We rent out small drills, loaders and carriers that all ride on tracks. We need one bare steel crawler undercarriage, without deck or engine, to build them on, because customers drive ours over rubble and nobody greases them.

1. Volume: 120 undercarriages a year.
2. Payload: 1,000 kg, the host machine included.
3. Size: it must drive through an 800 mm gate, be no longer than 1,650 mm for our trailers, and stay below 430 mm, where the host's deck swings.
4. Own mass: 400 kg at most.
5. Ground pressure: 50 kPa at most when laden, averaged over the flat length of the tracks.
6. Travel: at least 2 km/h, and a turn on the spot on dry turf, fully laden.
7. Slopes: climb 20° laden, and stand there with the engine stopped.
8. Supply: the host gives each track 20 L/min of oil at 15 MPa, with relief at 17 MPa, through spring-centred valves. Its hoses, two working lines and a drain for each track, connect to M20 x 1.5 unions.
9. Mounting: we weld the host's frame down onto two level steel seats, 510 mm apart along the machine. Each needs 250 mm across the machine by 35 mm along it, clear from above.
10. Stones: a stone caught in a track must not break anything. The track has to give by at least 20 mm at its end wheel and recover by itself.
11. Upkeep: 500 hours in mud, sand and pressure washing without greasing any wheel or track joint.
12. Site repairs: one fitter with hand tools must be able to set the track tension from outside, and to open a track.
13. Spares: we stock one set, so a part for one side must fit the other.

**Design reasoning**

**What the ground asks**

I estimate the undercarriage at 300 to 335 kg and reckon with the upper figure: 1,335 kg laden, or 13.1 kN.

- *Turn on the spot.* With friction 0.7, the 1,129 mm between axles bearing in soft turf and the tracks 490 mm apart, each track must pull 0.7 × 13.1 × 1,129 / (4 × 490) = 5.3 kN. Rolling resistance of a tenth of its load adds 0.65 kN. At the sprocket's 133 mm pitch radius that is about 790 N m.
- *20° slope.* 13.1 × sin 20° / 2 + 0.65 = 2.9 kN a track, so the turn governs.
- *One roller on a stone.* It can carry its whole side, 6.6 kN. I take 9 kN, to allow for weight thrown across in a turn.
- *Sprocket leading.* On the side whose sprocket runs ahead, the taut chain pulls on the idler with both runs: 2 × 6.75 = 13.5 kN at the relief valve.

**Choosing the drive and the track length together**

| Choice | Option | At the brief's limits | Result |
|---|---|---|---|
| Drive | direct motor, 315 cm³ | 630 N m | cannot turn laden |
| | direct motor, 400 cm³ | 800 N m, 2.2 km/h | chosen |
| | direct motor, 500 cm³ | 1.8 km/h | too slow |
| | small motor with planetary gearbox | can reach both | more gears and another oil bath a side; held in reserve |
| Length | the full 1,650 mm | about 6.8 kN, 910 N m | cannot turn |
| | about 1,465 mm | 790 N m | chosen |
| Shoes | bolted to the links | 344 bolts to keep tight | rejected |
| | welded to the links | none | chosen |
| Tension | screw along the frame | its ends lie behind the idler and the end plate | hard to reach |
| | grease cylinder | valve faces a port in the side | chosen |

The motor's speed is 20 L/min / 0.4 L, less a tenth for leakage: 45 rpm. Each turn lays 11.5 links of 72 mm, which gives 2.2 km/h. A wider gauge would ease the turn, but 700 mm overall leaves 50 mm a side in the gate.

**One side unit, used twice**

Each side is the same unit, the second turned half round. One sprocket therefore stands at each end of the machine, and each motor has its end of the space between the tracks to itself.

The side frame is one 6.35 mm plate folded four times, 973 long, 140 wide and 198 high, open below for the rollers. A box of separate plates would need long seams at every corner. A bulkhead takes the tensioner's thrust, a diaphragm keeps the section square at one cross member, and a horseshoe plate ties the walls of the open nose.

Two square tubes of 57 × 4.76 mm join the frames. If the machine hangs on one track and one tube takes all the moment, 9.8 kN × 0.175 m + 1.6 kN × 0.42 m = 2.4 kN m at the frame wall, it sees about 160 MPa, against the 235 at which S235 yields. The fatigue of its welds is still to be worked out.

**Keeping the chain on, and letting a stone through**

Each chain has 43 links. The idler has a central flange that runs between them, and both the flange and the sprocket teeth are bevelled to lead a displaced link in. The sprocket has 23 teeth at half pitch, so each tooth works only every second turn.

Without a carrier roller the upper run would hang over 1,129 mm with only 22 mm between its rails and the frame. One roller at mid-length holds it up.

Behind the idler sits a coil spring of 18 mm wire, 92 mm outside, with 8 working coils: 81,500 × 18⁴ / (8 × 74³ × 8) = 330 N/mm. Fitted 45 mm short it holds 14.9 kN, above the 13.5 kN of a leading sprocket, so it moves only for a stone. After 25 mm of recoil it holds 23 kN, and the wire sees 8 × 23,100 × 74 / (π × 18³) = 746 MPa. That is close to the 785 MPa allowed, so the spring must be preset. A larger one has no room: it already passes 6 mm above the nearest rollers.

The 35 mm grease piston then holds 23 kN / 957 mm² = 24 MPa. Its seals lie in the mouth of the barrel and run on the chromed rod. It moves the idler 25 mm each way from the fitted position.

**Wheels and joints that nobody greases**

All rollers and idlers turn on pairs of taper roller bearings in oil, behind floating metal face seals. A 30205 roller bearing has a static rating of about 33 kN, against 9 kN for the whole roller. The bottom roller shafts bear in slotted strips inside the frame, so their bolts do not carry the machine. Each chain bushing is packed with grease between two lip seals.

**Pieces, materials and processes**

At 120 a year there are 240 frames but 10,320 shoes, bushings and links of each hand. Only the chain earns forging dies.

| Pieces | Material | Process |
|---|---|---|
| Frame shell, motor hood | S355 | laser-cut, bent; shell's roller opening milled |
| Bulkhead, strips, lugs, yoke and other flat plates | S355 | laser-cut |
| Motor plate | S355 | laser-cut; bored and tapped after welding |
| Cross members, guide rails | S235 | sawn |
| Port ring | S235 | turned |
| Shoes | 23MnB4 | forged, milled, quenched and tempered |
| Links | C45 | forged, milled, reamed; rail hardened |
| Bushings, track pins | 16MnCr5 | cold-formed, case-hardened, ground |
| Master pins | 42CrMo4 | turned, hardened, ground |
| Sprocket ring | C45 | plasma-cut, turned, milled; teeth hardened |
| Sprocket disc and hub, spring guide | S355 | turned; hub broached |
| Rollers, collars, shafts, grease cylinder | C45 | turned; roller treads hardened |
| Slide arms | C45 | milled |
| Piston | C45 | turned, milled, chromed |
| Idler | 42CrMo4 | sand-cast, turned, hardened |
| Recoil spring | spring steel | hot-coiled |

Motors with spring-applied brakes, counterbalance valves, bearings, seals, hoses and screws are bought.

**From motor shaft to chain**

The motor's own bearings carry the sprocket. A 12 × 8 × 70 key passes the torque: 900 N m / 20 mm = 45 kN on 58 × 3 mm of hub, or 259 MPa at the relief valve. S355 of this size yields at 335, but the key's life under reversing torque has yet to be calculated. The motor's flange and brake housing sit in a hood of 7.94 mm plate; its rear end stands open between the tracks.

**Hoses**

Two working hoses and a drain run from each motor to three unions on a bracket beside a cross member. Both cross members stand 255 mm from the machine's middle: at 275 and 235 mm the seats would be as far apart, but the hoses of one side would be about 40 mm longer than the other's. The working hoses lie in one open turn, because hoses shorten under pressure. A short pilot hose joins the valve to the brake. The bracket's slots are open below, so a hose is screwed into the motor first and then laid in.

**Assembly and service**

1. Weld the motor mounts and machine them; weld the side frames, then join them with the cross members.
2. Fit motors, sprockets, valves and hoses.
3. Fill and plug the sealed wheels. Bolt the bottom rollers in from below and the carrier roller from above.
4. Slide tensioner and idler in from the nose.
5. Wrap the chain and close it with the master pin.

On site, a grease gun through the side port tightens the track, and one turn of the valve with a 17 mm deep socket slackens it. With its spring pin out, the master pin is driven out with hammer and drift.

**Check against the brief**

| Need | Verdict |
|---|---|
| 1. 120 a year | not shown: the processes suit the numbers, but makers' capacity is to be asked; not costed |
| 2. 1,000 kg | to be tested; cross members (160 of 235 MPa) and roller bearings (9 of 33 kN) hold a static load by calculation |
| 3. Size | met: about 1,515 × 700 × 390 mm with both tensioners fully out, within 1,650 × 800 × 430 |
| 4. 400 kg | met by estimate, 300 to 335 kg; to be weighed |
| 5. 50 kPa | met: 13.1 kN / (2 × 848 × 210 mm) = 37 kPa |
| 6. Speed | met: 2.2 km/h against 2 |
| 6. Turn on turf | to be tested: 800 N m, less what hoses and valve lose, against about 790 |
| 7. Climb 20° | met: 2.9 of 6 kN a track |
| 7. Stand on 20° | to be tested: each brake must be rated for about 300 N m, and the host's centred valves must drain both lines to let it close, which is to be asked |
| 8. Supply and unions | met: motors sized for 20 L/min at 15 MPa; three M20 × 1.5 unions a track |
| 9. Seats | met: 43 mm flat for 35, 280 mm clear between the shoes for 250, 510 mm apart |
| 10. Stone | to be tested: it gives 25 mm and springs back, but the motor bearings then see 23 kN; if the maker allows less, the sprocket needs its own bearing |
| 11. 500 hours | to be tested |
| 12. Site repairs | met: gun and socket reach the valve through a 72 mm port; the master pin opens the track |
| 13. Common spares | met: both sides are built of the same parts, hoses included |

**What I accept, and what stays open**

- The turn has almost no torque in hand on soft, grippy turf. This is open: if it falls short, the planetary drive must come in.
- The recoil spring works near its limit, and sag and tolerances can use up most of its 6 mm over the rollers. Its fatigue life and that gap need sums before release; a recoil nearer the 20 mm asked would ease the wire.
- The motor mounts leave only 78 mm of ground clearance between the tracks. Whether that suits the rubble is an open question to the buyer; more needs higher axles.
- A worn-out shoe takes its pair of links with it.

design.py (build123d, millimetres) builds the pieces and their assembly, and ends with product, the parts list, where each made piece names the folder of its shop programs. Its other words: bodies: what moves as one, the first standing still; joins: how the copies of a body hold; joints: a tree, each at 0 in the pose drawn; stops: copies that meet at the end of a range; loops: pins that close a linkage; rolls: how it runs on the floor; springs: their two ends; cables: drawn only; order: each copy with the way it comes from, and how far; show: about six seconds of the product at work; along: threaded on before the wire is fixed; carries: the load of its use; yearly: how many are made in a year; spec: the ratings, loads, sizes and flows of such a product; drives: what moves each axis; tools: tool points with their payload. Part 1 of 3:

FILE: design.py
"""Steel crawler undercarriage: two like side units, the second turned half round, on two cross members."""
from functools import cache
from math import acos, atan2, cos, degrees, dist, hypot, radians, sin, sqrt, tan

from build123d import *


# Layout of one side unit: x along the track, y inboard from its middle, z up from the floor
GAUGE = 490
AXLE_Z = 184
SPROCKET_X = 566
IDLER_X = -563
ROLLER_XS = (-367, -230, -41, 148, 337)
CARRIER_X, CARRIER_Z = 27, 293
THIN, MEDIUM, THICK = 6.35, 9.525, 12.7  # stock plate
LEAD_IN, CHAMFER = 0.5, 1
PRESS = 0.05
M8, M10, M12, M8_FINE, M10_FINE, M20_FINE = (8, 1.25), (10, 1.5), (12, 1.75), (8, 1), (10, 1), (20, 1.5)  # diameter, pitch
M8_CLEAR, M10_CLEAR, M12_CLEAR = 9, 11, 13.5
M8_FINE_CORE, M10_FINE_CORE, M10_CORE, M12_CORE = 7, 9, 8.5, 10.2
PLUG_LENGTH, PLUG_SUNK, PLUG_THREAD = 8, 1, 12  # taper plugs DIN 906 M8 x 1 close the oil and grease ways

# Chain
PITCH, LINKS = 72, 43
EYE_R = 20  # also the height of the rail above the pins
FOOT_DROP, FOOT_LENGTH = 22, 34
INNER_HALF, LEAF, OUTER_LEAF = 12, 9, 10
LEAF_GAP = 0.6  # end play of a joint, each way; the broad faces of the eyes take the side thrust
PARTING_Y = INNER_HALF + LEAF
CHAIN_HALF = PARTING_Y + OUTER_LEAF
CRANK_START, CRANK_END = 22, 50.5
BOSS_D, BOSS_HEIGHT, LINK_STOCK = 30, 1.5, 1.4
WINDOW = (24, 12)
DRAFT, FORGE_R, FORGE_FILLET = 5, 1.5, 3
PIN_D, PIN_PROUD = 14, 1
EYE_STEP = 0.5  # the outboard eyes are so much wider: pin and bushing pass through them freely, and grip only over the last 10 mm
MASTER_HEAD = (21, 3)
MASTER_GRIP, MASTER_PLAY = 0.02, 0.04  # a light drive fit under its head keeps it from turning; its far end is a slip fit
MASTER_TAIL, COTTER, COTTER_PLAY = 10, (4, 20), 0.5  # a spring pin keeps it in
BUSH_D, BUSH_BORE, BUSH_HALF = 22, 14.35, PARTING_Y
CHAIN_SEAL, CHAIN_SEAL_SEAT = (13.4, 18, 3), 3.2  # lip, outside, width; depth of the recess in each end of a bushing
MASTER_ANGLE = -49  # where the master pin lies on the sprocket

SHOE_WIDTH, SHOE_GAP, SHOE_PLATE = 210, 3, 5
SHOE_LENGTH = PITCH - SHOE_GAP
GROUSER_HEIGHT, GROUSER_ROOT, GROUSER_TIP, GROUSER_PITCH = 10, 9, 5, 48
SHOE_HOLES_X = (GROUSER_ROOT + GROUSER_PITCH) / 2
PAD_HOLE_D, PAD_HOLE_SPAN = 8, 140
MUD_SLOT = (23, 9)
LIP_NOTCH, LIP_NOTCH_SPAN, LIP_NOTCH_R = (8, 14), 48, 4
PIN_Z = GROUSER_HEIGHT + SHOE_PLATE + FOOT_DROP

# Side frame
FRAME_HALF, FRAME_BOTTOM, FRAME_SHOULDER, FRAME_TOP = 70, 78, 258, 276
FRAME_NOSE, FRAME_TAIL = -570, 403
NOSE_RISE = (72, 22)
SLOPE, BEND_R = 25, 11
INSIDE_HALF = FRAME_HALF - THIN
TOP_HALF = FRAME_HALF - (FRAME_TOP - FRAME_SHOULDER) / tan(radians(SLOPE))
TOP_SETBACK = (BEND_R + THIN) * tan(radians(SLOPE / 2))
SHOULDER_SETBACK = (BEND_R + THIN) * tan(radians(45 - SLOPE / 2))
TOP_FLAT = TOP_HALF - TOP_SETBACK
SLOPE_FLAT = (FRAME_TOP - FRAME_SHOULDER) / sin(radians(SLOPE)) - TOP_SETBACK - SHOULDER_SETBACK
IDLER_SLOT_X, IDLER_SLOT_R, IDLER_SLOT_BULGE = -385, 12, 13
CARRIER_HOLE, CARRIER_HOLE_R = (108, 122), 27
LUG_WIDTH, LUG_FOOT, LUG_TOP, LUG_CLIP, LUG_PLAY = 68, 246, 320, 15, 0.2
PORT_X, PORT_Z, PORT_D = -105, 174, 72
PORT_RING, PORT_RING_LAND, PORT_CHAMFER = (100, 86, 8), 1, 1.5  # foot, crown, height
BULKHEAD_X, DIAPHRAGM_X, BULKHEAD_BOTTOM = -160, 246, 126
DIAPHRAGM_WINDOW, FRAME_PLAY = 96, 0.6  # the play at each wall leaves room for the scatter of the bends, and is closed by the weld
STRIP_TOP, STRIP_BAND, STRIP_PAD, STRIP_R, SLOT_PLAY, SLOT_LEAD_IN = 120, 8, 46, 10, 0.6, 2
RAIL, RAIL_LENGTH, RAIL_PLAY = (12.7, 9.525), 160, 0.5
FORK_SLOT, FORK_THROAT_X, FORK_BRIDGE, FORK_TIP, FORK_TAPER = 64, -393, 50, 13, 110
END_PLATE_PROUD, END_PLATE_R = 2, 3
HOSE_HOLE_D, HOSE_HOLE_AT = 56, (114, 196)
MOTOR_PLATE_Y = 66
MOTOR_FACE_Y = MOTOR_PLATE_Y + THICK
HOOD_R, HOOD_WALL, HOOD_TAPER, HOOD_START_Y, HOOD_EDGE_Y = 100, 7.94, 3.5, 38, 155
HOOD_REACH = SPROCKET_X - FRAME_TAIL - THICK
CROSS_XS, CROSS_SIDE, CROSS_WALL, CROSS_R, CROSS_Z = (-255, 255), 57.15, 4.76, 7, 196
CROSS_HALF = GAUGE / 2 - FRAME_HALF
GUSSET, GUSSET_TOE, GUSSET_Z = (70, 76), 5, 186

# Rollers, on two taper roller bearings 30205, back to back in an oil bath
TREAD_D, FLANGE_D, WAIST_D = 76, 92, 58  # the two rollers at the idler end turn under the recoil spring
ROLLER_HALF, TREAD_START, WAIST_HALF, FLANGE_LEAN, FLANGE_FILLET = 44, 10, 6, 2, 2
FLANGE_ROOT = CHAIN_HALF + 2.5
ROLLER_Z = PIN_Z + EYE_R + TREAD_D / 2
ROLLER_BEARING = (25, 52, 16.25, 15, 13)  # bore, outside, overall width, cone, cup
ROLLER_SHOULDER, ROLLER_CAVITY_D = 11, 45
ROLLER_SHIM = (25.1, 35, 2)  # DIN 988, picked to leave the bearings 0.05 of end float
ROLLER_CLIP = (23.9, 31, 1.2)  # DIN 471: groove, outside, thickness
ROLLER_SEAL, ROLLER_SEAL_Y = (38, 58, 9), 37.5  # floating seal: bore, seat, width of a half
ROLLER_END_D, LABYRINTH = 22, 1
COLLAR_D, COLLAR_RIM, COLLAR_NOSE_D, COLLAR_END = 66, 50, 36, 55
SEAT_FIT, HOUSING_FIT, CLIP_PLAY = 0.02, 0.015, 0.1  # bearing seats m5 and M7
TORIC, TORIC_SQUEEZE, SEAL_RAMP = 6, 0.5, 25  # the rubber rings that press the floating seals together
SHAFT_THREAD, SHAFT_DRILL = 22, 30  # depths
OIL_HOLE_D, OIL_WAY_PAST = 4, 4  # the cross hole, and how far the oil way runs past it
END_SHIM, END_SHIM_HORN = 1, 7  # a shaft goes in with so much room at each end, which a slotted shim then fills
ROLLER_SHAFT_HALF = INSIDE_HALF - END_SHIM

# Idler, on two taper roller bearings 30206, back to back in an oil bath
IDLER_TREAD_D, IDLER_RIM_D, IDLER_HUB_D = 220, 200, 80
BUSH_ROOM = 3  # between the flange and the bushings of a straight chain that lies on the tread
IDLER_FLANGE_D = IDLER_TREAD_D + 2 * (EYE_R - BUSH_D / 2 - BUSH_ROOM)
IDLER_HALF, IDLER_FLANGE_HALF, IDLER_FLANGE_LEAN, IDLER_WEB = 29, 10, 3, 8  # the leaning sides of the flange lead it in between the links
IDLER_HOLES, IDLER_HOLE_D, IDLER_HOLE_R = 4, 34, 67
CAST_DRAFT, CAST_FILLET = 3, 4
IDLER_BEARING = (30, 62, 17.25, 16, 14)
IDLER_SHOULDER, IDLER_CAVITY_D = 9, 54
IDLER_SHIM = (30.1, 42, 2.5)  # DIN 988
IDLER_CLIP = (28.6, 37, 1.5)  # DIN 471
IDLER_SEAL, IDLER_SEAL_Y = (46, 68, 9), 37
IDLER_END_D, IDLER_SHAFT_HALF = 25, 62

# Tensioner: slide arms, yoke, recoil spring and grease cylinder
ADJUST, RECOIL = 25, 25  # from a new, tight chain the cylinder goes back so far to take it off, and as far out for its wear
ARM_Y, ARM_THICK, ARM_HEIGHT, ARM_LENGTH, ARM_CORNER = 37.5, 25.4, 80, 125, 5
ARM_WINDOW_X, ARM_WINDOW_D, ARM_BOLT_SPAN, ARM_THREAD, ARM_DRILL = 72, 56, 54, 16, 22  # the bolt heads pass the spring wherever it sits on its guide
YOKE, YOKE_R = (125, ARM_HEIGHT - 1), 4
GUIDE_D, GUIDE_BORE, GUIDE_DEPTH, GUIDE_FLOOR = 53, 44, 54, 10  # the bore takes a 30 mm socket
TIE_WASHER = (21, 37, 3)  # ISO 7089
ARM_BOLT_Y = ARM_Y + ARM_THICK / 2
# 330 N/mm: 14.9 kN fitted, and 23 kN at the end of the recoil. A leading sprocket puts twice its pull on the idler, 13.5 kN at the relief valve.
# At the stop the wire sees 745 MPa of shear, uncorrected, of the 785 (0.56 Rm) that EN 13906 allows a preset spring
SPRING_D, SPRING_WIRE, SPRING_COILS, SPRING_PRELOAD = 92, 18, 8, 45  # hot-coiled and preset, with ground ends
BARREL_D, BARREL_COLLAR, BARREL_PILOT, BARREL_BORE, BARREL_DEPTH = 48, (63, 4), 26, 35, 97
STOP_D, BARREL_FLOOR = 36, 10
NECK_D, STUD_D, STUD_LENGTH, STUD_RUN_OUT, SLIDE_PLAY = 25, 20, 29, 2.5, 0.5
PISTON_LENGTH, PISTON_PLAY, PISTON_BORE, PISTON_FLOOR, PISTON_NOSE = 95, 0.1, 22, 3, (1.5, 4)
# In the mouth of the barrel, all on the chromed rod: a wiper, a back-up ring and a U-cup, which sees 240 bar at the end of the recoil
WIPER_D, WIPER_CASE, WIPER_SEAT = 43, 4, 7
SEAL_GROOVE_D, SEAL_GROOVE_AT, SEAL_GROOVE_WIDTH, BACK_UP, U_CUP, LIP_SQUEEZE = 43, 12, 8, 1.5, 5.8, 0.4
SCARF = (0.5, 45)  # gap and angle of the cut in the back-up ring
TAIL_D, TAIL_FLAT, TAIL_BEYOND = 30, 13, 24
TAIL_CLIP, TAIL_CLIP_AT = (24, 44, 2), THICK + SLIDE_PLAY  # DIN 6799: groove, outside, thickness
VALVE_STUD, VALVE_THREAD, VALVE_DRILL = 8, 10, 17  # M10 x 1
GREASE_VALVE_AT = PORT_X - BULKHEAD_X
TAIL_LENGTH = GREASE_VALVE_AT + TAIL_BEYOND
YOKE_X = IDLER_X + ARM_LENGTH
BARREL_X = BULKHEAD_X - ADJUST
SEAT_X = BARREL_X - BARREL_COLLAR[1] - MEDIUM
SPRING_FITTED = SEAT_X - YOKE_X - THICK
TIE_X = YOKE_X + GUIDE_DEPTH
NECK_END = BARREL_X - TIE_X
NECK_START = NECK_END - GUIDE_FLOOR - RECOIL

# Sprocket: an odd number of teeth at half pitch
TEETH, TIP_D, SEAT_PLAY, FLANK_ANGLE, RING_THICK = 23, 278, 0.3, 30, 19.05
PITCH_R = PITCH / 2 / sin(radians(360 / TEETH))
TOOTH_RELIEF, TOOTH_RELIEF_HEIGHT = 3.5, 8  # both sides of the teeth are bevelled, and lead them in between the links
RING_HOLES, RING_HOLE_D, RING_HOLE_CIRCLE, RING_HOLE_START = 12, 7, 166, 15
DISC_D, DISC_FACE_Y, WELD_BEVEL, WELD_PLAY = 148, -12, 2.5, 0.2
HUB_D, HUB_FACE_Y, HUB_LENGTH = 63, -18, 84
HUB_WASHER_D = 55

# Orbital motor, 400 cm3: spigot 125, four M12 on a 160 circle, shaft 40 x 82 with a DIN 6885 key
SPIGOT_D, SPIGOT_LENGTH, MOTOR_BOLT_CIRCLE = 125, 10, 160
MOTOR_FLANGE, MOTOR_FLANGE_D, MOTOR_FLANGE_THICK = 140, 180, 18
MOTOR_NOSE_D, MOTOR_NOSE, MOTOR_SIDE, MOTOR_CORNER, MOTOR_LENGTH = 132, 42, 104, 26, 217
MOTOR_SEAMS = (118, 142, 207)
SHAFT_PLAY, SPIGOT_PLAY = 0.04, 0.1
MOTOR_SHAFT_D, MOTOR_JOURNAL_D, MOTOR_JOURNAL = 40, 50, 80
KEY, KEY_SEAT, HUB_KEYWAY = (12, 8, 70), 5, 3.3
MOTOR_SHOULDER = MOTOR_FACE_Y - HUB_FACE_Y - HUB_LENGTH
MOTOR_SHAFT_END = MOTOR_SHOULDER + HUB_LENGTH - 2
KEY_AT = MOTOR_SHOULDER + HUB_LENGTH / 2 - 1
VALVE_BLOCK, VALVE_AT, VALVE_BOLTS, VALVE_BOLT_SEAT = (84, 72, 38), 173, (28, 44), (14, 9)  # the bolt heads are sunk
PORT_SPAN = 50  # room for a 27 mm spanner
OIL_WAY_D, OIL_WAY_SPAN, OIL_WAY_DEPTH, VALVE_SEAL, VALVE_SEAL_SEAT = 10, 28, 14, (16, 2), 1.5  # ways A and B between valve and motor
BRAKE_PAD_D, BRAKE_PAD_AT, BRAKE_PAD_R = 24, 30, 72  # the brake's release port
BANJO_EYE, BANJO_TAIL = (22, 18), (14, 36)  # diameter and length of each
BRAKE_HOSE_DIP = 35  # degrees
DRAIN_OFFSET = 28  # off the motor's axis, so that a socket passes the nose of the other frame
HUB_THREAD, PORT_THREAD, DRAIN_THREAD, PORT_STUD, DRAIN_STUD = 28, 18, 15, 14, 12  # depths and lengths, ISO 1179
G_HALF, G_QUARTER = (20.955, 1.814), (13.157, 1.337)  # pipe threads: diameter, pitch
FITTING_LENGTH, UNION_LENGTH, UNION_THREAD = 46, 34, 32
UNION_D, UNION_PITCH, UNION_Y, UNION_Z = 20, 52, 255, 150
HOSE_BRACKET = (144, 60, 18, 5)  # width, height, edge under the unions, corners


# ---------------------------------------------------------------- shared features

def turned(points, chamfers=(), size=LEAD_IN):
    """A body of revolution about Z from its (radius, z) corners; those listed in chamfers are broken."""
    with BuildPart() as body:
        with BuildSketch(Plane.XZ) as section:
            Polygon(*points, align=None)
            if chamfers:
                chamfer([v for v in section.vertices() if any(dist((v.X, v.Y), points[k]) < 1e-6 for k in chamfers)], size)
        revolve(axis=Axis.Z)
    return body.part


def both_ways(half):
    """The corners of a section that is the same on both sides of z = 0."""
    return [*half, *((r, -z) for r, z in reversed(half))]


def ring(bore, outside, width):
    with BuildPart() as body:
        with BuildSketch():
            Circle(outside / 2)
            Circle(bore / 2, mode=Mode.SUBTRACT)
        extrude(amount=width)
    return body.part


def corners_at(sketch, *points):
    return [v for v in sketch.vertices() if any(dist((v.X, v.Y), p) < 1e-4 for p in points)]


def frame_section(inset, bottom):
    """The outline of the folded frame across the track, inset from its outer face."""
    half, top = FRAME_HALF - inset, FRAME_TOP - inset
    shoulder = (half, FRAME_SHOULDER - inset * tan(radians(45 - SLOPE / 2)))
    crown = (TOP_HALF - inset * tan(radians(SLOPE / 2)), top)
    with BuildSketch() as section:
        Polygon((-half, bottom), (half, bottom), shoulder, crown, (-crown[0], top), (-half, shoulder[1]), align=None)
        fillet([v for v in section.vertices() if v.Y > bottom + 1], BEND_R + THIN - inset)
    return section.sketch


def hood_outline(radius, reach):
    """A round end about the sprocket axis, with two flanks that close in toward the end plate."""
    lean = radians(HOOD_TAPER)
    start = (-radius * sin(lean), radius * cos(lean))
    end = (-reach, radius / cos(lean) - reach * tan(lean))
    with BuildSketch() as outline:
        with BuildLine():
            ThreePointArc(start, (radius, 0), (start[0], -start[1]))
            Polyline(start, end, (end[0], -end[1]), (start[0], -start[1]))
        make_face()
    return outline.sketch


MOTOR_BOLTS = [(MOTOR_BOLT_CIRCLE / 2 * cos(radians(a)), MOTOR_BOLT_CIRCLE / 2 * sin(radians(a))) for a in range(45, 360, 90)]


# ---------------------------------------------------------------- frame

def slope_cuts():
    """What the idler takes from a slope: x along the frame, y down the slope."""
    with BuildSketch() as cuts:
        with Locations((IDLER_SLOT_X, IDLER_SLOT_R)):
            Rectangle(IDLER_SLOT_X - FRAME_NOSE + 1, IDLER_SLOT_R + 1, align=Align.MAX)
        fillet(corners_at(cuts, (IDLER_SLOT_X, IDLER_SLOT_R)), IDLER_SLOT_R)
        Rectangle(-4 * FRAME_NOSE, 2 * SLOPE_FLAT, align=(Align.CENTER, Align.MAX), mode=Mode.SUBTRACT)
    return cuts.sketch


def top_cuts():
    """What the idler takes from the top and its two bends."""
    over_bends = TOP_HALF + 2 * TOP_SETBACK
    with BuildSketch() as cuts:
        with BuildLine():
            ThreePointArc((IDLER_SLOT_X, -TOP_FLAT), (IDLER_SLOT_X + IDLER_SLOT_BULGE, 0), (IDLER_SLOT_X, TOP_FLAT))
            Polyline((IDLER_SLOT_X, TOP_FLAT), (IDLER_SLOT_X, over_bends), (FRAME_NOSE - 1, over_bends),
                     (FRAME_NOSE - 1, -over_bends), (IDLER_SLOT_X, -over_bends), (IDLER_SLOT_X, -TOP_FLAT))
        make_face()
    return cuts.sketch


def make_frame_shell():
    slope_start = Vector(0, TOP_HALF + TOP_SETBACK * cos(radians(SLOPE)), FRAME_TOP - TOP_SETBACK * sin(radians(SLOPE)))
    slope = Plane(slope_start, x_dir=(1, 0, 0), z_dir=(0, sin(radians(SLOPE)), cos(radians(SLOPE))))
    outer, inner, on_slope, on_top = frame_section(0, FRAME_BOTTOM), frame_section(THIN, FRAME_BOTTOM - 1), slope_cuts(), top_cuts()
    with BuildPart() as cuts:
        with BuildSketch(slope.offset(1)):
            add(on_slope)
        extrude(amount=-THIN - 2)
        mirror(about=Plane.XZ)
    with BuildPart() as crown:
        with BuildSketch(Plane.XY.offset(FRAME_TOP + 1)):
            add(on_top)
        extrude(amount=-2 * THIN)
        end_of_bend = Plane(slope_start, z_dir=slope.y_dir)
        split(bisect_by=end_of_bend, keep=Keep.BOTTOM)
        split(bisect_by=Plane((0, -slope_start.Y, slope_start.Z), z_dir=(0, -slope.y_dir.Y, slope.y_dir.Z)), keep=Keep.BOTTOM)
    with BuildPart() as shell:
        with BuildSketch(Plane.YZ.offset(FRAME_NOSE)):
            add(outer)
            add(inner, mode=Mode.SUBTRACT)
        extrude(amount=FRAME_TAIL - FRAME_NOSE)
        add(cuts.part, mode=Mode.SUBTRACT)
        add(crown.part, mode=Mode.SUBTRACT)
        with BuildSketch(Plane.XY.offset(LUG_FOOT)):  # opening of the carrier roller, and seats of its lugs
            with Locations((CARRIER_X, 0)):
                RectangleRounded(*CARRIER_HOLE, CARRIER_HOLE_R)
                Rectangle(LUG_WIDTH + 2 * LUG_PLAY, GAUGE)
        extrude(amount=FRAME_TOP - LUG_FOOT, mode=Mode.SUBTRACT)
        with BuildSketch(Plane.XZ):
            with Locations(*((x, ROLLER_Z) for x in ROLLER_XS)):
                Circle(M12_CLEAR / 2)
            Polygon((FRAME_NOSE, FRAME_BOTTOM), (FRAME_NOSE + NOSE_RISE[0], FRAME_BOTTOM), (FRAME_NOSE, FRAME_BOTTOM + NOSE_RISE[1]), align=None)
        extrude(amount=GAUGE / 2, both=True, mode=Mode.SUBTRACT)
        with BuildSketch(Plane.XZ):
            with Locations((PORT_X, PORT_Z)):
                Circle(PORT_D / 2)
        extrude(amount=GAUGE / 2, mode=Mode.SUBTRACT)
    return shell.part


def make_end_plate():
    edge = -FRAME_HALF - END_PLATE_PROUD
    with BuildPart() as plate:
        with BuildSketch() as outline:
            Polygon((edge, FRAME_BOTTOM), (HOOD_EDGE_Y, FRAME_BOTTOM), (HOOD_EDGE_Y, FRAME_TOP + END_PLATE_PROUD),
                    (-TOP_HALF, FRAME_TOP + END_PLATE_PROUD), (edge, FRAME_SHOULDER + END_PLATE_PROUD), align=None)
            fillet(outline.vertices(), END_PLATE_R)
            with Locations(HOSE_HOLE_AT):
                Circle(HOSE_HOLE_D / 2, mode=Mode.SUBTRACT)
        extrude(amount=THICK)
    return plate.part


def cross_wall():
    """A plate across the frame: it stands on the roof of the upturned shell while it is welded, with play at the walls."""
    return Pos(0, FRAME_PLAY) * frame_section(THIN + FRAME_PLAY, BULKHEAD_BOTTOM - FRAME_PLAY)


def make_bulkhead():
    """It takes the thrust of the tensioner."""
    outline = cross_wall()
    with BuildPart() as plate:
        with BuildSketch():
            add(outline)
        extrude(amount=THICK)
        with BuildSketch(Plane((0, AXLE_Z, 0))):  # its flat keeps the grease valve facing the port
            Circle((TAIL_D + SLIDE_PLAY) / 2)
            with Locations((-TAIL_FLAT - SLIDE_PLAY / 2, 0)):
                Rectangle(TAIL_D, TAIL_D, align=(Align.MAX, Align.CENTER), mode=Mode.SUBTRACT)
        extrude(amount=THICK, mode=Mode.SUBTRACT)
    return plate.part


def make_diaphragm():
    """It keeps the frame's section square at the cross member."""
    outline = cross_wall()
    with BuildPart() as plate:
        with BuildSketch():
            add(outline)
            with Locations((0, CROSS_Z)):
                Circle(DIAPHRAGM_WINDOW / 2, mode=Mode.SUBTRACT)
        extrude(amount=THIN)
    return plate.part


def make_fork_plate():
    """A horseshoe on the upper guide rails: it ties the walls behind the idler, and carries its side load back into the closed frame.
    The open walls of the nose are clamped to its legs for welding; its bridge is narrower, and enters under the roof with play."""
    edge, slot = INSIDE_HALF - WELD_PLAY / 2, FORK_SLOT / 2
    half = [(FORK_THROAT_X - slot, slot), (FRAME_NOSE + FORK_TAPER, slot), (FRAME_NOSE, edge - FORK_TIP), (FRAME_NOSE, edge),
            (FORK_THROAT_X - slot, edge), (FORK_THROAT_X + FORK_BRIDGE, INSIDE_HALF - FRAME_PLAY)]
    with BuildPart() as plate:
        with BuildSketch():
            with BuildLine():
                Polyline(*both_ways(half))
                ThreePointArc(half[0], (FORK_THROAT_X, 0), (half[0][0], -slot))
            make_face()
        extrude(amount=THICK)
    return plate.part


def make_roller_strip():
    """A comb on the inside of each wall: the roller shafts bear in its slots, not on their bolts."""
    with BuildPart() as strip:
        with BuildSketch() as comb:
            with Locations((ROLLER_XS[0], STRIP_TOP)):
                Rectangle(ROLLER_XS[-1] - ROLLER_XS[0], STRIP_BAND, align=(Align.MIN, Align.MAX))
            with Locations(*((x, STRIP_TOP) for x in ROLLER_XS)):
                Rectangle(STRIP_PAD, STRIP_TOP - FRAME_BOTTOM, align=(Align.CENTER, Align.MAX))
            fillet([v for v in comb.vertices() if abs(v.Y - STRIP_TOP + STRIP_BAND) < 1e-6], STRIP_R)
            with Locations(*((x, FRAME_BOTTOM) for x in ROLLER_XS)):
                SlotCenterToCenter(2 * (ROLLER_Z - FRAME_BOTTOM), ROLLER_END_D + SLOT_PLAY, rotation=90, mode=Mode.SUBTRACT)
        extrude(amount=THIN)
        mouths = [e for e in strip.edges().filter_by(Axis.Z) if abs(e.center().Y - FRAME_BOTTOM) < 1e-6]
        chamfer(mouths, SLOT_LEAD_IN)
    return strip.part


def make_guide_rail():
    with BuildPart() as rail:
        with BuildSketch(Plane.YZ):
            Rectangle(*RAIL)
        extrude(amount=RAIL_LENGTH)
    return rail.part


def make_carrier_lug():
    with BuildPart() as lug:
        with BuildSketch() as outline:
            with Locations((0, LUG_FOOT - CARRIER_Z)):
                Rectangle(LUG_WIDTH, LUG_TOP - LUG_FOOT, align=(Align.CENTER, Align.MIN))
            chamfer(outline.vertices().group_by(Axis.Y)[-1], LUG_CLIP)
            Circle(M12_CLEAR / 2, mode=Mode.SUBTRACT)
        extrude(amount=THIN)
    return lug.part


def make_port_ring():
    foot, crown, height = PORT_RING
    return turned([(PORT_D / 2, 0), (foot / 2, 0), (foot / 2, PORT_RING_LAND), (crown / 2, height), (PORT_D / 2, height)], chamfers=[4], size=PORT_CHAMFER)


MOTOR_PLATE_R = HOOD_R - HOOD_WALL - WELD_PLAY / 2


def make_motor_plate():
    outline = hood_outline(MOTOR_PLATE_R, HOOD_REACH)
    with BuildPart() as plate:
        with BuildSketch():
            add(outline)
            Circle(SPIGOT_D / 2, mode=Mode.SUBTRACT)
            with Locations(*MOTOR_BOLTS):
                Circle(M12[0] / 2, mode=Mode.SUBTRACT)
        extrude(amount=THICK)
        chamfer(plate.faces().sort_by(Axis.Z)[-1].edges().filter_by(GeomType.CIRCLE).filter_by(lambda e: abs(e.radius - SPIGOT_D / 2) < 1e-6), LEAD_IN)
    return plate.part


HOOD_LEG = (HOOD_REACH - HOOD_R * sin(radians(HOOD_TAPER))) / cos(radians(HOOD_TAPER))


def make_motor_hood():
    lean = radians(HOOD_TAPER)
    with BuildPart() as hood:
        with BuildSketch():
            with BuildLine():
                ends = []
                for r in (HOOD_R, HOOD_R - HOOD_WALL):
                    x, y = -r * sin(lean), r * cos(lean)
                    ends.append((x - HOOD_LEG * cos(lean), y - HOOD_LEG * sin(lean)))
                    ThreePointArc((x, y), (r, 0), (x, -y))
                    Line((x, y), ends[-1])
                    Line((x, -y), (ends[-1][0], -ends[-1][1]))
                Line(*ends)
                Line(*((x, -y) for x, y in ends))
            make_face()
        extrude(amount=HOOD_EDGE_Y - HOOD_START_Y)
    return hood.part


def make_cross_member():
    with BuildPart() as tube:
        with BuildSketch(Plane.XZ):
            RectangleRounded(CROSS_SIDE, CROSS_SIDE, CROSS_R)
            RectangleRounded(CROSS_SIDE - 2 * CROSS_WALL, CROSS_SIDE - 2 * CROSS_WALL, CROSS_R - CROSS_WALL, mode=Mode.SUBTRACT)
        extrude(amount=CROSS_HALF, both=True)
    return tube.part


def make_gusset():
    along_frame, along_tube = GUSSET
    with BuildPart() as gusset:
        with BuildSketch():
            Polygon((0, 0), (along_frame, 0), (along_frame, GUSSET_TOE), (GUSSET_TOE, along_tube), (0, along_tube), align=None)
        extrude(amount=THIN)
    return gusset.part


UNION_YS = (-UNION_PITCH, 0, UNION_PITCH)


def make_hose_bracket():
    """Its slots are open below: a hose is first screwed into the motor, then laid in."""
    width, height, edge, corner = HOSE_BRACKET
    with BuildPart() as bracket:
        with BuildSketch():
            with Locations((0, height / 2 - edge)):
                RectangleRounded(width, height, corner)
            with Locations(*((y, -edge) for y in UNION_YS)):
                SlotCenterToCenter(2 * edge, UNION_D + SLIDE_PLAY, rotation=90, mode=Mode.SUBTRACT)
        extrude(amount=THIN)
    return bracket.part


# ---------------------------------------------------------------- chain

def shoe_forging():
    """Plate and grousers as they leave the dies: x along the track, z away from the links."""
    top, lean = SHOE_PLATE + GROUSER_HEIGHT, (GROUSER_ROOT - GROUSER_TIP) / 2
    edge_draft, end_draft = SHOE_PLATE * tan(radians(DRAFT)), top * tan(radians(DRAFT))
    tips = [(x, top) for start in (0, GROUSER_PITCH) for x in (start + lean, start + lean + GROUSER_TIP)]
    roots = [(GROUSER_ROOT, SHOE_PLATE), (GROUSER_PITCH, SHOE_PLATE), (GROUSER_PITCH + GROUSER_ROOT, SHOE_PLATE)]
    lip = (SHOE_LENGTH - edge_draft, SHOE_PLATE)
    with BuildPart() as shoe:
        with BuildSketch(Plane.XZ) as section:
            Polygon((0, 0), (SHOE_LENGTH, 0), lip, roots[2], tips[3], tips[2], roots[1], roots[0], tips[1], tips[0], align=None)
            fillet(corners_at(section, *roots), FORGE_FILLET)
            fillet(corners_at(section, *tips, lip), FORGE_R)
        extrude(amount=SHOE_WIDTH / 2, both=True)
        with BuildSketch(Plane.YZ):
            Polygon((-SHOE_WIDTH / 2, 0), (SHOE_WIDTH / 2, 0), (SHOE_WIDTH / 2 - end_draft, top), (end_draft - SHOE_WIDTH / 2, top), align=None)
        extrude(amount=SHOE_LENGTH, mode=Mode.INTERSECT)
        with BuildSketch():  # room for the eyes of the links
            with Locations((SHOE_LENGTH, 0)):
                with GridLocations(0, LIP_NOTCH_SPAN, 1, 2):
                    RectangleRounded(2 * LIP_NOTCH[0], LIP_NOTCH[1], LIP_NOTCH_R)
        extrude(amount=SHOE_PLATE + 1, taper=-DRAFT, mode=Mode.SUBTRACT)
    return shoe.part


def make_shoe():
    forging = shoe_forging()
    with BuildPart() as shoe:
        add(forging)
        with BuildSketch():
            with Locations((SHOE_HOLES_X, 0)):
                SlotOverall(*MUD_SLOT)
                with GridLocations(0, PAD_HOLE_SPAN, 1, 2):
                    Circle(PAD_HOLE_D / 2)
        extrude(amount=2 * SHOE_PLATE, mode=Mode.SUBTRACT)
    return shoe.part


@cache
def link_forging():
    """An offset link as it leaves the dies, parted at z = 0: x from bushing to pin, y toward the rail, z outward."""
    web, foot, inner = OUTER_LEAF - BOSS_HEIGHT, -FOOT_DROP - LINK_STOCK, LEAF_GAP - LINK_STOCK
    heel, toe = (PITCH - FOOT_LENGTH) / 2, (PITCH + FOOT_LENGTH) / 2
    with BuildSketch() as outline:
        with Locations((PITCH / 2, LINK_STOCK / 2)):
            RectangleRounded(PITCH + 2 * EYE_R, 2 * EYE_R + LINK_STOCK, EYE_R)
        step = -EYE_R - foot
        Polygon((heel - step, -EYE_R), (heel, foot), (toe, foot), (toe + step, -EYE_R), align=None)
        fillet(corners_at(outline, (heel - step, -EYE_R), (heel, foot), (toe, foot), (toe + step, -EYE_R)), FORGE_FILLET + 1)
    with BuildPart() as link:
        for height in (web, -LEAF):
            with BuildSketch():
                add(outline.sketch)
                with Locations((PITCH / 2, 0)):
                    SlotOverall(*WINDOW, mode=Mode.SUBTRACT)
            extrude(amount=height, taper=DRAFT)
        faces = link.faces().sort_by(Axis.Z)
        fillet(faces[0].outer_wire().edges() + faces[-1].outer_wire().edges(), FORGE_R)
        with BuildSketch(Plane.XZ):  # the crank from the inner to the outer eye
            Polygon((-PITCH, -2 * LEAF), (2 * CRANK_START - CRANK_END, -2 * LEAF), (CRANK_END, inner), (2 * PITCH, inner), (2 * PITCH, 2 * web),
                    (PITCH + CRANK_END - 2 * CRANK_START, 2 * web), (PITCH - CRANK_END, 0), (-PITCH, 0), align=None)
        extrude(amount=PITCH, both=True, mode=Mode.INTERSECT)
        with BuildSketch(Plane.XY.offset(web)):
            with Locations((PITCH, 0)):
                Circle(BOSS_D / 2 + BOSS_HEIGHT)
        extrude(amount=BOSS_HEIGHT, taper=45)
    return link.part


def machined_link(wider, mouths):
    """The forging with rail, foot and inner face milled, and its eyes reamed. mouths: the planes of their lead-ins."""
    forging = link_forging()
    with BuildPart() as link:
        add(forging)
        split(bisect_by=Plane.XZ.offset(-EYE_R), keep=Keep.TOP)  # rail
        split(bisect_by=Plane.XZ.offset(FOOT_DROP), keep=Keep.BOTTOM)  # foot, welded to the shoe
        with Locations((CRANK_END, 0, LEAF_GAP)):
            Box(PITCH, PITCH, LEAF, align=(Align.MIN, Align.CENTER, Align.MAX), mode=Mode.SUBTRACT)
        for d, mouth in zip((BUSH_D + wider, PIN_D + wider), mouths):
            with Locations(mouth):
                CounterSinkHole(d / 2, d / 2 + LEAD_IN, 2 * LEAF, counter_sink_angle=90)
    return link.part


def make_left_link():
    """The inboard link: pin and bushing enter it from its inner side."""
    return machined_link(0, [Plane((0, 0, -LEAF)).reverse(), Plane((PITCH, 0, LEAF_GAP)).reverse()])


def make_right_link():
    """The outboard link: pin and bushing enter it from its outer side."""
    left_hand = machined_link(EYE_STEP, [Plane.XY, Plane((PITCH, 0, OUTER_LEAF))])
    with BuildPart() as link:
        add(left_hand)
        mirror(about=Plane.XY, mode=Mode.REPLACE)
    return link.part


def stepped_shank(d, start, step, end, fits=(PRESS, PRESS)):
    """The corners of a pin or bushing along z, from its thick outboard end. fits: by how much each end exceeds its eye."""
    thick, thin = (d + EYE_STEP + fits[0]) / 2, (d + fits[1]) / 2
    return [(thick, start), (thick, step), (thin, step + EYE_STEP), (thin, end)]


BUSH_OUTSIDE = stepped_shank(BUSH_D, -BUSH_HALF, -INNER_HALF, BUSH_HALF)
BUSH_INSIDE = both_ways([(CHAIN_SEAL[1] / 2, BUSH_HALF), (CHAIN_SEAL[1] / 2, BUSH_HALF - CHAIN_SEAL_SEAT), (BUSH_BORE / 2, BUSH_HALF - CHAIN_SEAL_SEAT)])
PIN_STEP = -PARTING_Y - LEAF_GAP - EYE_STEP
PIN_OUTSIDE = stepped_shank(PIN_D, -CHAIN_HALF - PIN_PROUD, PIN_STEP, CHAIN_HALF + PIN_PROUD)
MASTER_OUTSIDE = stepped_shank(PIN_D, -CHAIN_HALF, PIN_STEP, CHAIN_HALF + MASTER_TAIL, (MASTER_GRIP, -MASTER_PLAY))
COTTER_AT = CHAIN_HALF + COTTER_PLAY + COTTER[0] / 2


def make_bushing():
    """Pressed in by a flat ram, which stops on the face of the link. Its seals lie sunk in its ends."""
    return turned([*BUSH_OUTSIDE, *BUSH_INSIDE], chamfers=[0, 3, 5, 8])


def make_track_pin():
    """Pressed in by a cupped ram, which stops on the boss of the link."""
    return turned([(0, PIN_OUTSIDE[0][1]), *PIN_OUTSIDE, (0, PIN_OUTSIDE[-1][1])], chamfers=[1, 4], size=PIN_PROUD)


def make_master_pin():
    """With its spring pin out, a hammer and drift open the chain."""
    head, top = MASTER_HEAD[0] / 2, -CHAIN_HALF - MASTER_HEAD[1]
    blank = turned([(0, top), (head, top), (head, -CHAIN_HALF), *MASTER_OUTSIDE, (0, MASTER_OUTSIDE[-1][1])], chamfers=[1, 6], size=PIN_PROUD)
    with BuildPart() as pin:
        add(blank)
        with Locations(Plane((0, 0, COTTER_AT), z_dir=(1, 0, 0))):
            Cylinder(COTTER[0] / 2, 2 * PIN_D, mode=Mode.SUBTRACT)
    return pin.part


def make_master_cotter():
    """ISO 8752, as it sits in its hole; drawn without its slit"""
    d, length = COTTER
    return turned(both_ways([(0.3 * d, length / 2), (d / 2, length / 2)]), chamfers=[1, 2], size=0.4)


def make_chain_seal():
    """Its rim is pressed into the bushing and its lip runs on the ground pin, whatever the end play of the joint."""
    lip, outside, width = CHAIN_SEAL
    rim, inside, heel = outside / 2 + 0.1, outside / 2 - 0.7, PIN_D / 2 + 0.4
    return turned([(heel, 0), (rim, 0), (rim, width), (inside, width), (inside, 1), (heel + 0.4, 1), (lip / 2 + 0.6, width - 0.3), (lip / 2, width - 0.5)],
                  chamfers=[1], size=LEAD_IN + 0.1)


# ---------------------------------------------------------------- sprocket and drive

def tooth_gap():
    """One gap on the +X axis: tip, end of the flank, root, end of the other flank, tip."""
    seat, lean = BUSH_D / 2 + SEAT_PLAY, radians(FLANK_ANGLE)
    centre = PITCH_R - BUSH_D / 2 - PRESS + seat
    x, y = centre - seat * sin(lean), seat * cos(lean)
    along = x * cos(lean) + y * sin(lean)
    flank = sqrt(along ** 2 + (TIP_D / 2) ** 2 - x * x - y * y) - along
    tip = (x + flank * cos(lean), y + flank * sin(lean))
    return [(tip[0], -tip[1]), (x, -y), (centre - seat, 0), (x, y), tip]


RING_HOLES_AT = [RING_HOLE_START - MASTER_ANGLE + k * 360 / RING_HOLES for k in range(RING_HOLES)]


def make_sprocket_ring():
    tip_a, flank_a, root, flank_b, tip_b = tooth_gap()
    with BuildSketch() as gap:
        with BuildLine():
            ThreePointArc(flank_a, root, flank_b)
            Polyline(flank_b, tip_b, (TIP_D / 2 + 2, tip_b[1]), (TIP_D / 2 + 2, tip_a[1]), tip_a, flank_a)
        make_face()
    bore, tip, bevel = DISC_D / 2, TIP_D / 2, TIP_D / 2 - TOOTH_RELIEF_HEIGHT
    blank = turned([(bore, 0), (bevel, 0), (tip, TOOTH_RELIEF), (tip, RING_THICK - TOOTH_RELIEF), (bevel, RING_THICK), (bore, RING_THICK)])
    with BuildPart() as wheel:
        add(blank)
        with BuildSketch():
            with PolarLocations(0, TEETH):
                add(gap.sketch)
            with PolarLocations(RING_HOLE_CIRCLE / 2, RING_HOLES, RING_HOLES_AT[0]):
                Circle(RING_HOLE_D / 2)
        extrude(amount=RING_THICK, mode=Mode.SUBTRACT)
    return wheel.part


def make_sprocket_disc():
    rim = (DISC_D - WELD_PLAY) / 2
    return turned([(HUB_D / 2, 0), (rim, 0), (rim, THICK), (HUB_D / 2, THICK)], chamfers=[2, 3], size=WELD_BEVEL)


def make_sprocket_hub():
    outside = (HUB_D - WELD_PLAY) / 2
    blank = turned([(MOTOR_SHAFT_D / 2, 0), (outside, 0), (outside, HUB_LENGTH), (MOTOR_SHAFT_D / 2, HUB_LENGTH)], chamfers=range(4), size=CHAMFER)
    with BuildPart() as hub:
        add(blank)
        Box(MOTOR_SHAFT_D / 2 + HUB_KEYWAY, KEY[0], HUB_LENGTH, align=(Align.MIN, Align.CENTER, Align.MIN), mode=Mode.SUBTRACT)
    return hub.part


def make_hub_washer():
    return ring(M12_CLEAR, HUB_WASHER_D, THICK)


VALVE_BOLTS_AT = [(a * VALVE_BOLTS[0] / 2, b * VALVE_BOLTS[1] / 2) for a in (-1, 1) for b in (-1, 1)]
OIL_WAYS_AT = [(a * OIL_WAY_SPAN / 2, 0) for a in (-1, 1)]
PORT_PLANE = Plane((-MOTOR_SIDE / 2, 0, -VALVE_AT), x_dir=(0, 0, 1), z_dir=(-1, 0, 0))
BRAKE_PLANE = Plane((-BRAKE_PAD_R, 0, -BRAKE_PAD_AT), x_dir=(0, 0, -1), z_dir=(-1, 0, 0))
DRAIN_PLANE = Plane((DRAIN_OFFSET, 0, -MOTOR_LENGTH), x_dir=(-1, 0, 0), z_dir=(0, 0, -1))
SHUTTLE_PLANE = Plane((0, -VALVE_BLOCK[1] / 2, VALVE_BLOCK[2] / 2), x_dir=(1, 0, 0), z_dir=(0, -1, 0))  # on the valve


def make_motor_case():
    """The flange bears at z = 0 and the shaft points to +z; the port face looks to -x."""
    with BuildPart() as case:
        with BuildSketch():
            Rectangle(MOTOR_FLANGE, MOTOR_FLANGE)
            Circle(MOTOR_FLANGE_D / 2, mode=Mode.INTERSECT)
            with Locations(*MOTOR_BOLTS):
                Circle(M12_CLEAR / 2, mode=Mode.SUBTRACT)
        extrude(amount=-MOTOR_FLANGE_THICK)
        Cylinder((SPIGOT_D - SPIGOT_PLAY) / 2, SPIGOT_LENGTH, align=(Align.CENTER, Align.CENTER, Align.MIN))
        Cylinder(MOTOR_NOSE_D / 2, MOTOR_NOSE, align=(Align.CENTER, Align.CENTER, Align.MAX))  # bearings and brake
        chamfer(case.edges().filter_by(GeomType.CIRCLE).group_by(Axis.Z)[0], 6)
        chamfer(case.edges().filter_by(GeomType.CIRCLE).group_by(Axis.Z)[-1], 1)
        with BuildSketch():
            RectangleRounded(MOTOR_SIDE, MOTOR_SIDE, MOTOR_CORNER)
        extrude(amount=-MOTOR_LENGTH)
        with BuildSketch(*(Plane.XY.offset(-z) for z in MOTOR_SEAMS)):  # gear set, distributor, end cover
            Rectangle(2 * MOTOR_SIDE, 2 * MOTOR_SIDE)
            RectangleRounded(MOTOR_SIDE - 2, MOTOR_SIDE - 2, MOTOR_CORNER - 1, mode=Mode.SUBTRACT)
        extrude(amount=1, mode=Mode.SUBTRACT)
        with BuildSketch(Plane.XY.offset(-MOTOR_LENGTH)):
            with GridLocations(MOTOR_SIDE - 36, MOTOR_SIDE - 36, 2, 2):
                RegularPolygon(8, 6, major_radius=False)  # tie bolts
        extrude(amount=-7)
        with Locations((0, 0, SPIGOT_LENGTH)):
            Hole(MOTOR_JOURNAL_D / 2 + 0.05, MOTOR_JOURNAL + SPIGOT_LENGTH + 0.5)
        with BuildSketch(BRAKE_PLANE):
            Circle(BRAKE_PAD_D / 2)
        extrude(amount=MOTOR_SIDE / 2 - BRAKE_PAD_R)
        with Locations(PORT_PLANE):
            with Locations(*VALVE_BOLTS_AT):
                Hole(M8[0] / 2, PORT_THREAD)
            with Locations(*OIL_WAYS_AT):
                Hole(OIL_WAY_D / 2, OIL_WAY_DEPTH)
        with Locations(BRAKE_PLANE, DRAIN_PLANE):
            Hole(G_QUARTER[0] / 2, DRAIN_THREAD)
    return case.part


def make_motor_shaft():
    seat = (MOTOR_SHAFT_D - SHAFT_PLAY) / 2
    blank = turned([(0, -MOTOR_JOURNAL), (MOTOR_JOURNAL_D / 2, -MOTOR_JOURNAL), (MOTOR_JOURNAL_D / 2, MOTOR_SHOULDER),
                    (seat, MOTOR_SHOULDER), (seat, MOTOR_SHAFT_END), (M12[0] / 2, MOTOR_SHAFT_END),
                    (M12[0] / 2, MOTOR_SHAFT_END - HUB_THREAD), (0, MOTOR_SHAFT_END - HUB_THREAD)], chamfers=[4], size=CHAMFER)
    with BuildPart() as shaft:
        add(blank)
        with BuildSketch(Plane.YZ.offset(MOTOR_SHAFT_D / 2 - KEY_SEAT)):
            with Locations((0, KEY_AT)):
                SlotOverall(KEY[2], KEY[0], rotation=90)
        extrude(amount=KEY[1], mode=Mode.SUBTRACT)
    return shaft.part


def make_key():
    with BuildPart() as key:
        with BuildSketch(Plane.YZ):
            SlotOverall(KEY[2], KEY[0], rotation=90)
        extrude(amount=KEY[1])
    return key.part


def make_counterbalance_valve():
    """It lies on the motor's port face at z = 0, x along the motor."""
    length, width, height = VALVE_BLOCK
    with BuildPart() as valve:
        Box(length, width, height, align=(Align.CENTER, Align.CENTER, Align.MIN))
        with BuildSketch(Plane.XZ):
            with Locations((-length / 4, height / 2), (length / 4, height / 2)):
                RegularPolygon(11, 6, major_radius=False)  # cartridges
        extrude(amount=-width / 2 - 14)
        with Locations((0, 0, height)):
            with Locations(*VALVE_BOLTS_AT):
                CounterBoreHole(M8_CLEAR / 2, VALVE_BOLT_SEAT[0] / 2, VALVE_BOLT_SEAT[1])
            with GridLocations(PORT_SPAN, 0, 2, 1):
                Hole(G_HALF[0] / 2, PORT_THREAD)
        with Locations(*(Plane((x, y, 0), z_dir=(0, 0, -1)) for x, y in OIL_WAYS_AT)):
            CounterBoreHole(OIL_WAY_D / 2, VALVE_SEAL[0] / 2 + VALVE_SEAL[1], VALVE_SEAL_SEAT, OIL_WAY_DEPTH)
        with Locations(SHUTTLE_PLANE):
            Hole(G_QUARTER[0] / 2, DRAIN_THREAD)
    return valve.part


def make_valve_seal():
    with BuildPart() as seal:
        Torus(sum(VALVE_SEAL) / 2, VALVE_SEAL[1] / 2)
    return seal.part


def make_port_fitting():
    """A male stud with its hexagon on z = 0, and the ferrule that is crimped on the hose."""
    with BuildPart() as fitting:
        with BuildSketch():
            RegularPolygon(27 / 2, 6, major_radius=False)
        extrude(amount=12)
        Cylinder(12, FITTING_LENGTH, align=(Align.CENTER, Align.CENTER, Align.MIN))
        Cylinder(G_HALF[0] / 2, PORT_STUD, align=(Align.CENTER, Align.CENTER, Align.MAX))
        Cylinder(OIL_WAY_D / 2, 3 * FITTING_LENGTH, mode=Mode.SUBTRACT)
    return fitting.part


def make_banjo_fitting():
    """The eye with its sealing washers stands on z = 0 and its ferrule points to +x; its hollow bolt takes a socket. Drawn as one"""
    eye, height = BANJO_EYE
    with BuildPart() as fitting:
        Cylinder(eye / 2, height, align=(Align.CENTER, Align.CENTER, Align.MIN))
        Cylinder(G_QUARTER[0] / 2, DRAIN_STUD, align=(Align.CENTER, Align.CENTER, Align.MAX))
        with BuildSketch(Plane.XY.offset(height)):
            RegularPolygon(19 / 2, 6, major_radius=False)
        extrude(amount=6)
        with Locations(Plane((0, 0, height / 2), z_dir=(1, 0, 0))):
            Cylinder(BANJO_TAIL[0] / 2, BANJO_TAIL[1], align=(Align.CENTER, Align.CENTER, Align.MIN))
            Cylinder(2.5, BANJO_TAIL[1], align=(Align.CENTER, Align.CENTER, Align.MIN), mode=Mode.SUBTRACT)
        Cylinder(3.5, 2 * DRAIN_STUD + 2, mode=Mode.SUBTRACT)
    return fitting.part


def make_bulkhead_union():
    with BuildPart() as union:
        with BuildSketch():
            RegularPolygon(27 / 2, 6, major_radius=False)
        extrude(amount=10)
        Cylinder(12, UNION_LENGTH, align=(Align.CENTER, Align.CENTER, Align.MIN))
        Cylinder(UNION_D / 2, UNION_THREAD, align=(Align.CENTER, Align.CENTER, Align.MAX))
        Cylinder(5, 3 * FITTING_LENGTH, mode=Mode.SUBTRACT)
    return union.part


# ---------------------------------------------------------------- rollers and idler

def wheel_bore(bearing, shoulder, cavity, seal, seal_y):
    """Half the bore of a wheel, from its middle outward: oil room, bearing seat, seat of the floating seal."""
    floor, seat = seal_y - seal[2], (bearing[1] - HOUSING_FIT) / 2
    return [(cavity / 2, shoulder), (seat, shoulder), (seat, floor), (seal[1] / 2, floor), (seal[1] / 2, seal_y - LABYRINTH / 2)]


def shaft_outline(bearing, shoulder, shim, clip, seal, seal_y, end, half):
    """Half a fixed shaft, from its middle outward: bearing seat, circlip groove, seat of the end piece."""
    seat, groove = (bearing[0] + SEAT_FIT) / 2, shoulder + bearing[2] + shim[2]
    return [(seat, groove), (clip[0] / 2, groove), (clip[0] / 2, groove + clip[2] + CLIP_PLAY),
            (seat, groove + clip[2] + CLIP_PLAY), (seat, seal_y + seal[2]), ((end + PRESS) / 2, seal_y + seal[2]), ((end + PRESS) / 2, half)]


ROLLER_BORE = wheel_bore(ROLLER_BEARING, ROLLER_SHOULDER, ROLLER_CAVITY_D, ROLLER_SEAL, ROLLER_SEAL_Y)
IDLER_BORE = wheel_bore(IDLER_BEARING, IDLER_SHOULDER, IDLER_CAVITY_D, IDLER_SEAL, IDLER_SEAL_Y)
ROLLER_SHAFT = shaft_outline(ROLLER_BEARING, ROLLER_SHOULDER, ROLLER_SHIM, ROLLER_CLIP, ROLLER_SEAL, ROLLER_SEAL_Y, ROLLER_END_D, ROLLER_SHAFT_HALF)
IDLER_SHAFT = shaft_outline(IDLER_BEARING, IDLER_SHOULDER, IDLER_SHIM, IDLER_CLIP, IDLER_SEAL, IDLER_SEAL_Y, IDLER_END_D, IDLER_SHAFT_HALF)
IDLER_HUB_HALF = IDLER_BORE[-1][1]


ROLLER_RECESS = [*ROLLER_BORE, (COLLAR_D / 2 + LABYRINTH, ROLLER_BORE[-1][1]), (COLLAR_D / 2 + LABYRINTH, ROLLER_HALF)]
ROLLER_TREAD = [(FLANGE_D / 2, FLANGE_ROOT + FLANGE_LEAN), (TREAD_D / 2, FLANGE_ROOT), (TREAD_D / 2, TREAD_START), (WAIST_D / 2, WAIST_HALF)]

def make_roller():
    rim = (FLANGE_D / 2, ROLLER_HALF)
    with BuildPart() as roller:
        with BuildSketch(Plane.XZ) as section:
            Polygon(*both_ways([*ROLLER_RECESS, rim, *ROLLER_TREAD]), align=None)
            chamfer(corners_at(section, *both_ways([*ROLLER_RECESS[2::2], rim])), LEAD_IN)
            fillet(corners_at(section, *both_ways(ROLLER_TREAD[1::2])), FLANGE_FILLET)
        revolve(axis=Axis.Z)
    return roller.part


def oil_way(mouth):
    """What is drilled out of a shaft, from the seat of the plug at z = mouth to the room between the bearings."""
    with BuildPart() as way:
        with Locations((0, 0, mouth)):
            Cylinder(M8_FINE[0] / 2, PLUG_THREAD, align=(Align.CENTER, Align.CENTER, Align.MAX))
            Cylinder(M8_FINE_CORE / 2, mouth + OIL_WAY_PAST, align=(Align.CENTER, Align.CENTER, Align.MAX))
        with Locations(Plane.XZ):
            Cylinder(OIL_HOLE_D / 2, IDLER_BEARING[0], align=(Align.CENTER, Align.CENTER, Align.MIN))
    return way.part


ROLLER_PLUG_AT = ROLLER_SHAFT_HALF - SHAFT_DRILL


def make_roller_shaft():
    """Its oil plug lies under the outboard bolt, and is reached with the roller in the frame."""
    end = ROLLER_SHAFT_HALF
    half = [(0, ROLLER_PLUG_AT), (M12_CORE / 2, ROLLER_PLUG_AT), (M12_CORE / 2, end - SHAFT_THREAD), (M12[0] / 2, end - SHAFT_THREAD), (M12[0] / 2, end), *reversed(ROLLER_SHAFT)]
    broken = [5, 7]
    blank, way = turned(both_ways(half), chamfers=broken + [2 * len(half) - 1 - k for k in broken]), oil_way(ROLLER_PLUG_AT)
    with BuildPart() as shaft:
        add(blank)
        add(way, mode=Mode.SUBTRACT)
    return shaft.part


def make_plug():
    """DIN 906, with its socket at z = 0."""
    blank = turned([(0, -PLUG_LENGTH), (M8_FINE[0] / 2, -PLUG_LENGTH), (M8_FINE[0] / 2, 0), (0, 0)], chamfers=[1])
    with BuildPart() as plug:
        add(blank)
        with BuildSketch():
            RegularPolygon(2, 6, major_radius=False)
        extrude(amount=-4, mode=Mode.SUBTRACT)
    return plug.part


def make_roller_end_shim():
    """It is slid over the started bolt, and held by its tab."""
    with BuildPart() as shim:
        with BuildSketch():
            Circle(ROLLER_END_D / 2)
            Rectangle(ROLLER_END_D, ROLLER_Z - FRAME_BOTTOM, align=(Align.CENTER, Align.MAX))
            with Locations((0, ROLLER_END_D / 2)):
                SlotCenterToCenter(ROLLER_END_D, M12_CLEAR, rotation=90, mode=Mode.SUBTRACT)
            with Locations((0, END_SHIM_HORN)):
                Rectangle(ROLLER_END_D, ROLLER_END_D, align=(Align.CENTER, Align.MIN), mode=Mode.SUBTRACT)
        extrude(amount=END_SHIM)
    return shim.part


COLLAR_MOUTH, COLLAR_FLOOR = ROLLER_SEAL_Y + LABYRINTH / 2, ROLLER_SEAL_Y + ROLLER_SEAL[2]


def make_roller_collar():
    return turned([(ROLLER_END_D / 2, COLLAR_FLOOR), (ROLLER_SEAL[1] / 2, COLLAR_FLOOR), (ROLLER_SEAL[1] / 2, COLLAR_MOUTH),
                   (COLLAR_D / 2, COLLAR_MOUTH), (COLLAR_D / 2, COLLAR_RIM), (COLLAR_NOSE_D / 2, COLLAR_END), (ROLLER_END_D / 2, COLLAR_END)], chamfers=[0, 2, 3])


def idler_casting(stock=0):
    """Hub, web and rim, parted at z = 0; stock stands on the faces that are turned."""
    lean, web = tan(radians(CAST_DRAFT)), IDLER_WEB / 2
    hub, rim = IDLER_HUB_HALF + stock, IDLER_HALF + stock
    tread, flange, cheek = IDLER_TREAD_D / 2 + stock, IDLER_FLANGE_D / 2 + stock, IDLER_FLANGE_HALF + stock
    draft = lean * bool(stock)
    roots = [(IDLER_HUB_D / 2, web), (IDLER_RIM_D / 2, web)]
    flange_root = (tread + (rim - cheek) * draft, cheek)
    half = [(0, hub), (IDLER_HUB_D / 2 - (hub - web) * lean, hub), *roots, (IDLER_RIM_D / 2 + (rim - web) * lean, rim), (tread, rim),
            flange_root, (flange, cheek - IDLER_FLANGE_LEAN)]
    with BuildPart() as wheel:
        with BuildSketch(Plane.XZ) as section:
            Polygon(*half, (flange + cheek * draft, 0), *((r, -z) for r, z in reversed(half)), align=None)
            fillet(corners_at(section, *both_ways([*roots, flange_root] if stock else roots)), CAST_FILLET)
        revolve(axis=Axis.Z)
        for way in (1, -1):
            with PolarLocations(IDLER_HOLE_R, IDLER_HOLES):
                with Locations(Plane(z_dir=(0, 0, way), origin=(0, 0, 0))):
                    Cone(IDLER_HOLE_D / 2, IDLER_HOLE_D / 2 + 2 * web * lean, 2 * web, align=(Align.CENTER, Align.CENTER, Align.MIN), mode=Mode.SUBTRACT)
    return wheel.part


def make_idler():
    casting = idler_casting()
    half = [(0, IDLER_HUB_HALF + 1), (IDLER_SEAL[1] / 2 + LEAD_IN + 1, IDLER_HUB_HALF + 1), (IDLER_SEAL[1] / 2, IDLER_HUB_HALF - LEAD_IN), *reversed(IDLER_BORE[:-1])]
    bore = turned(both_ways(half), chamfers=[4, 2 * len(half) - 5])
    with BuildPart() as idler:
        add(casting)
        add(bore, mode=Mode.SUBTRACT)
    return idler.part


def make_idler_shaft():
    half = [(0, IDLER_SHAFT_HALF), *reversed(IDLER_SHAFT)]
    broken = [1, 3]
    blank, way = turned(both_ways(half), chamfers=broken + [2 * len(half) - 1 - k for k in broken]), oil_way(IDLER_SHAFT_HALF)
    with BuildPart() as shaft:
        add(blank)
        add(way, mode=Mode.SUBTRACT)
    return shaft.part


def raceway(bearing, z):
    """The radius of a cup's raceway, z from its back."""
    return 0.4 * bearing[1] + z * tan(radians(14))


def make_bearing_inner(bearing):
    """The cone with its rollers and cage."""
    bore, _, width, cone, cup = bearing
    return turned([(bore / 2, width - cone), (raceway(bearing, width - cone) - 0.25, width - cone), (raceway(bearing, cup) - 0.25, cup),
                   (0.7 * bore, width), (bore / 2, width)], chamfers=[0, 4])


def make_bearing_outer(bearing):
    """The cup, with its back at z = 0."""
    _, outside, _, _, cup = bearing
    return turned([(raceway(bearing, 0), 0), (outside / 2, 0), (outside / 2, cup), (raceway(bearing, cup), cup)], chamfers=[1])


TORIC_REACH = TORIC / 2 - TORIC_SQUEEZE


def make_seal_half(seal):
    """The iron ring, lapped at z = 0. Its toric lies in the corner of the seat and bears on its ramp."""
    bore, seat, width, lean = seal[0] / 2, seal[1] / 2, seal[2], radians(SEAL_RAMP)
    ramp = [(seat - TORIC_REACH - TORIC_REACH / cos(lean) + (width - TORIC_REACH - z) * tan(lean), z) for z in (2, width - 1)]
    return turned([(seat - 4, 0), (seat - 1.5, 0), (seat - 1.5, 2), *ramp, (bore, width - 1), (bore, 1)])


def make_toric(seal):
    with BuildPart() as toric:
        Torus(seal[1] / 2 - TORIC_REACH, TORIC / 2)
    return toric.part


def make_circlip(clip):
    """DIN 471, drawn without its lugs"""
    with BuildPart() as circlip:
        with BuildSketch():
            Circle(clip[1] / 2)
            Circle(clip[0] / 2, mode=Mode.SUBTRACT)
            Rectangle(clip[1], 3, align=(Align.MIN, Align.CENTER), mode=Mode.SUBTRACT)
        extrude(amount=clip[2])
    return circlip.part


# ---------------------------------------------------------------- tensioner

ARM_SEAT = IDLER_SEAL_Y + IDLER_SEAL[2] - ARM_Y
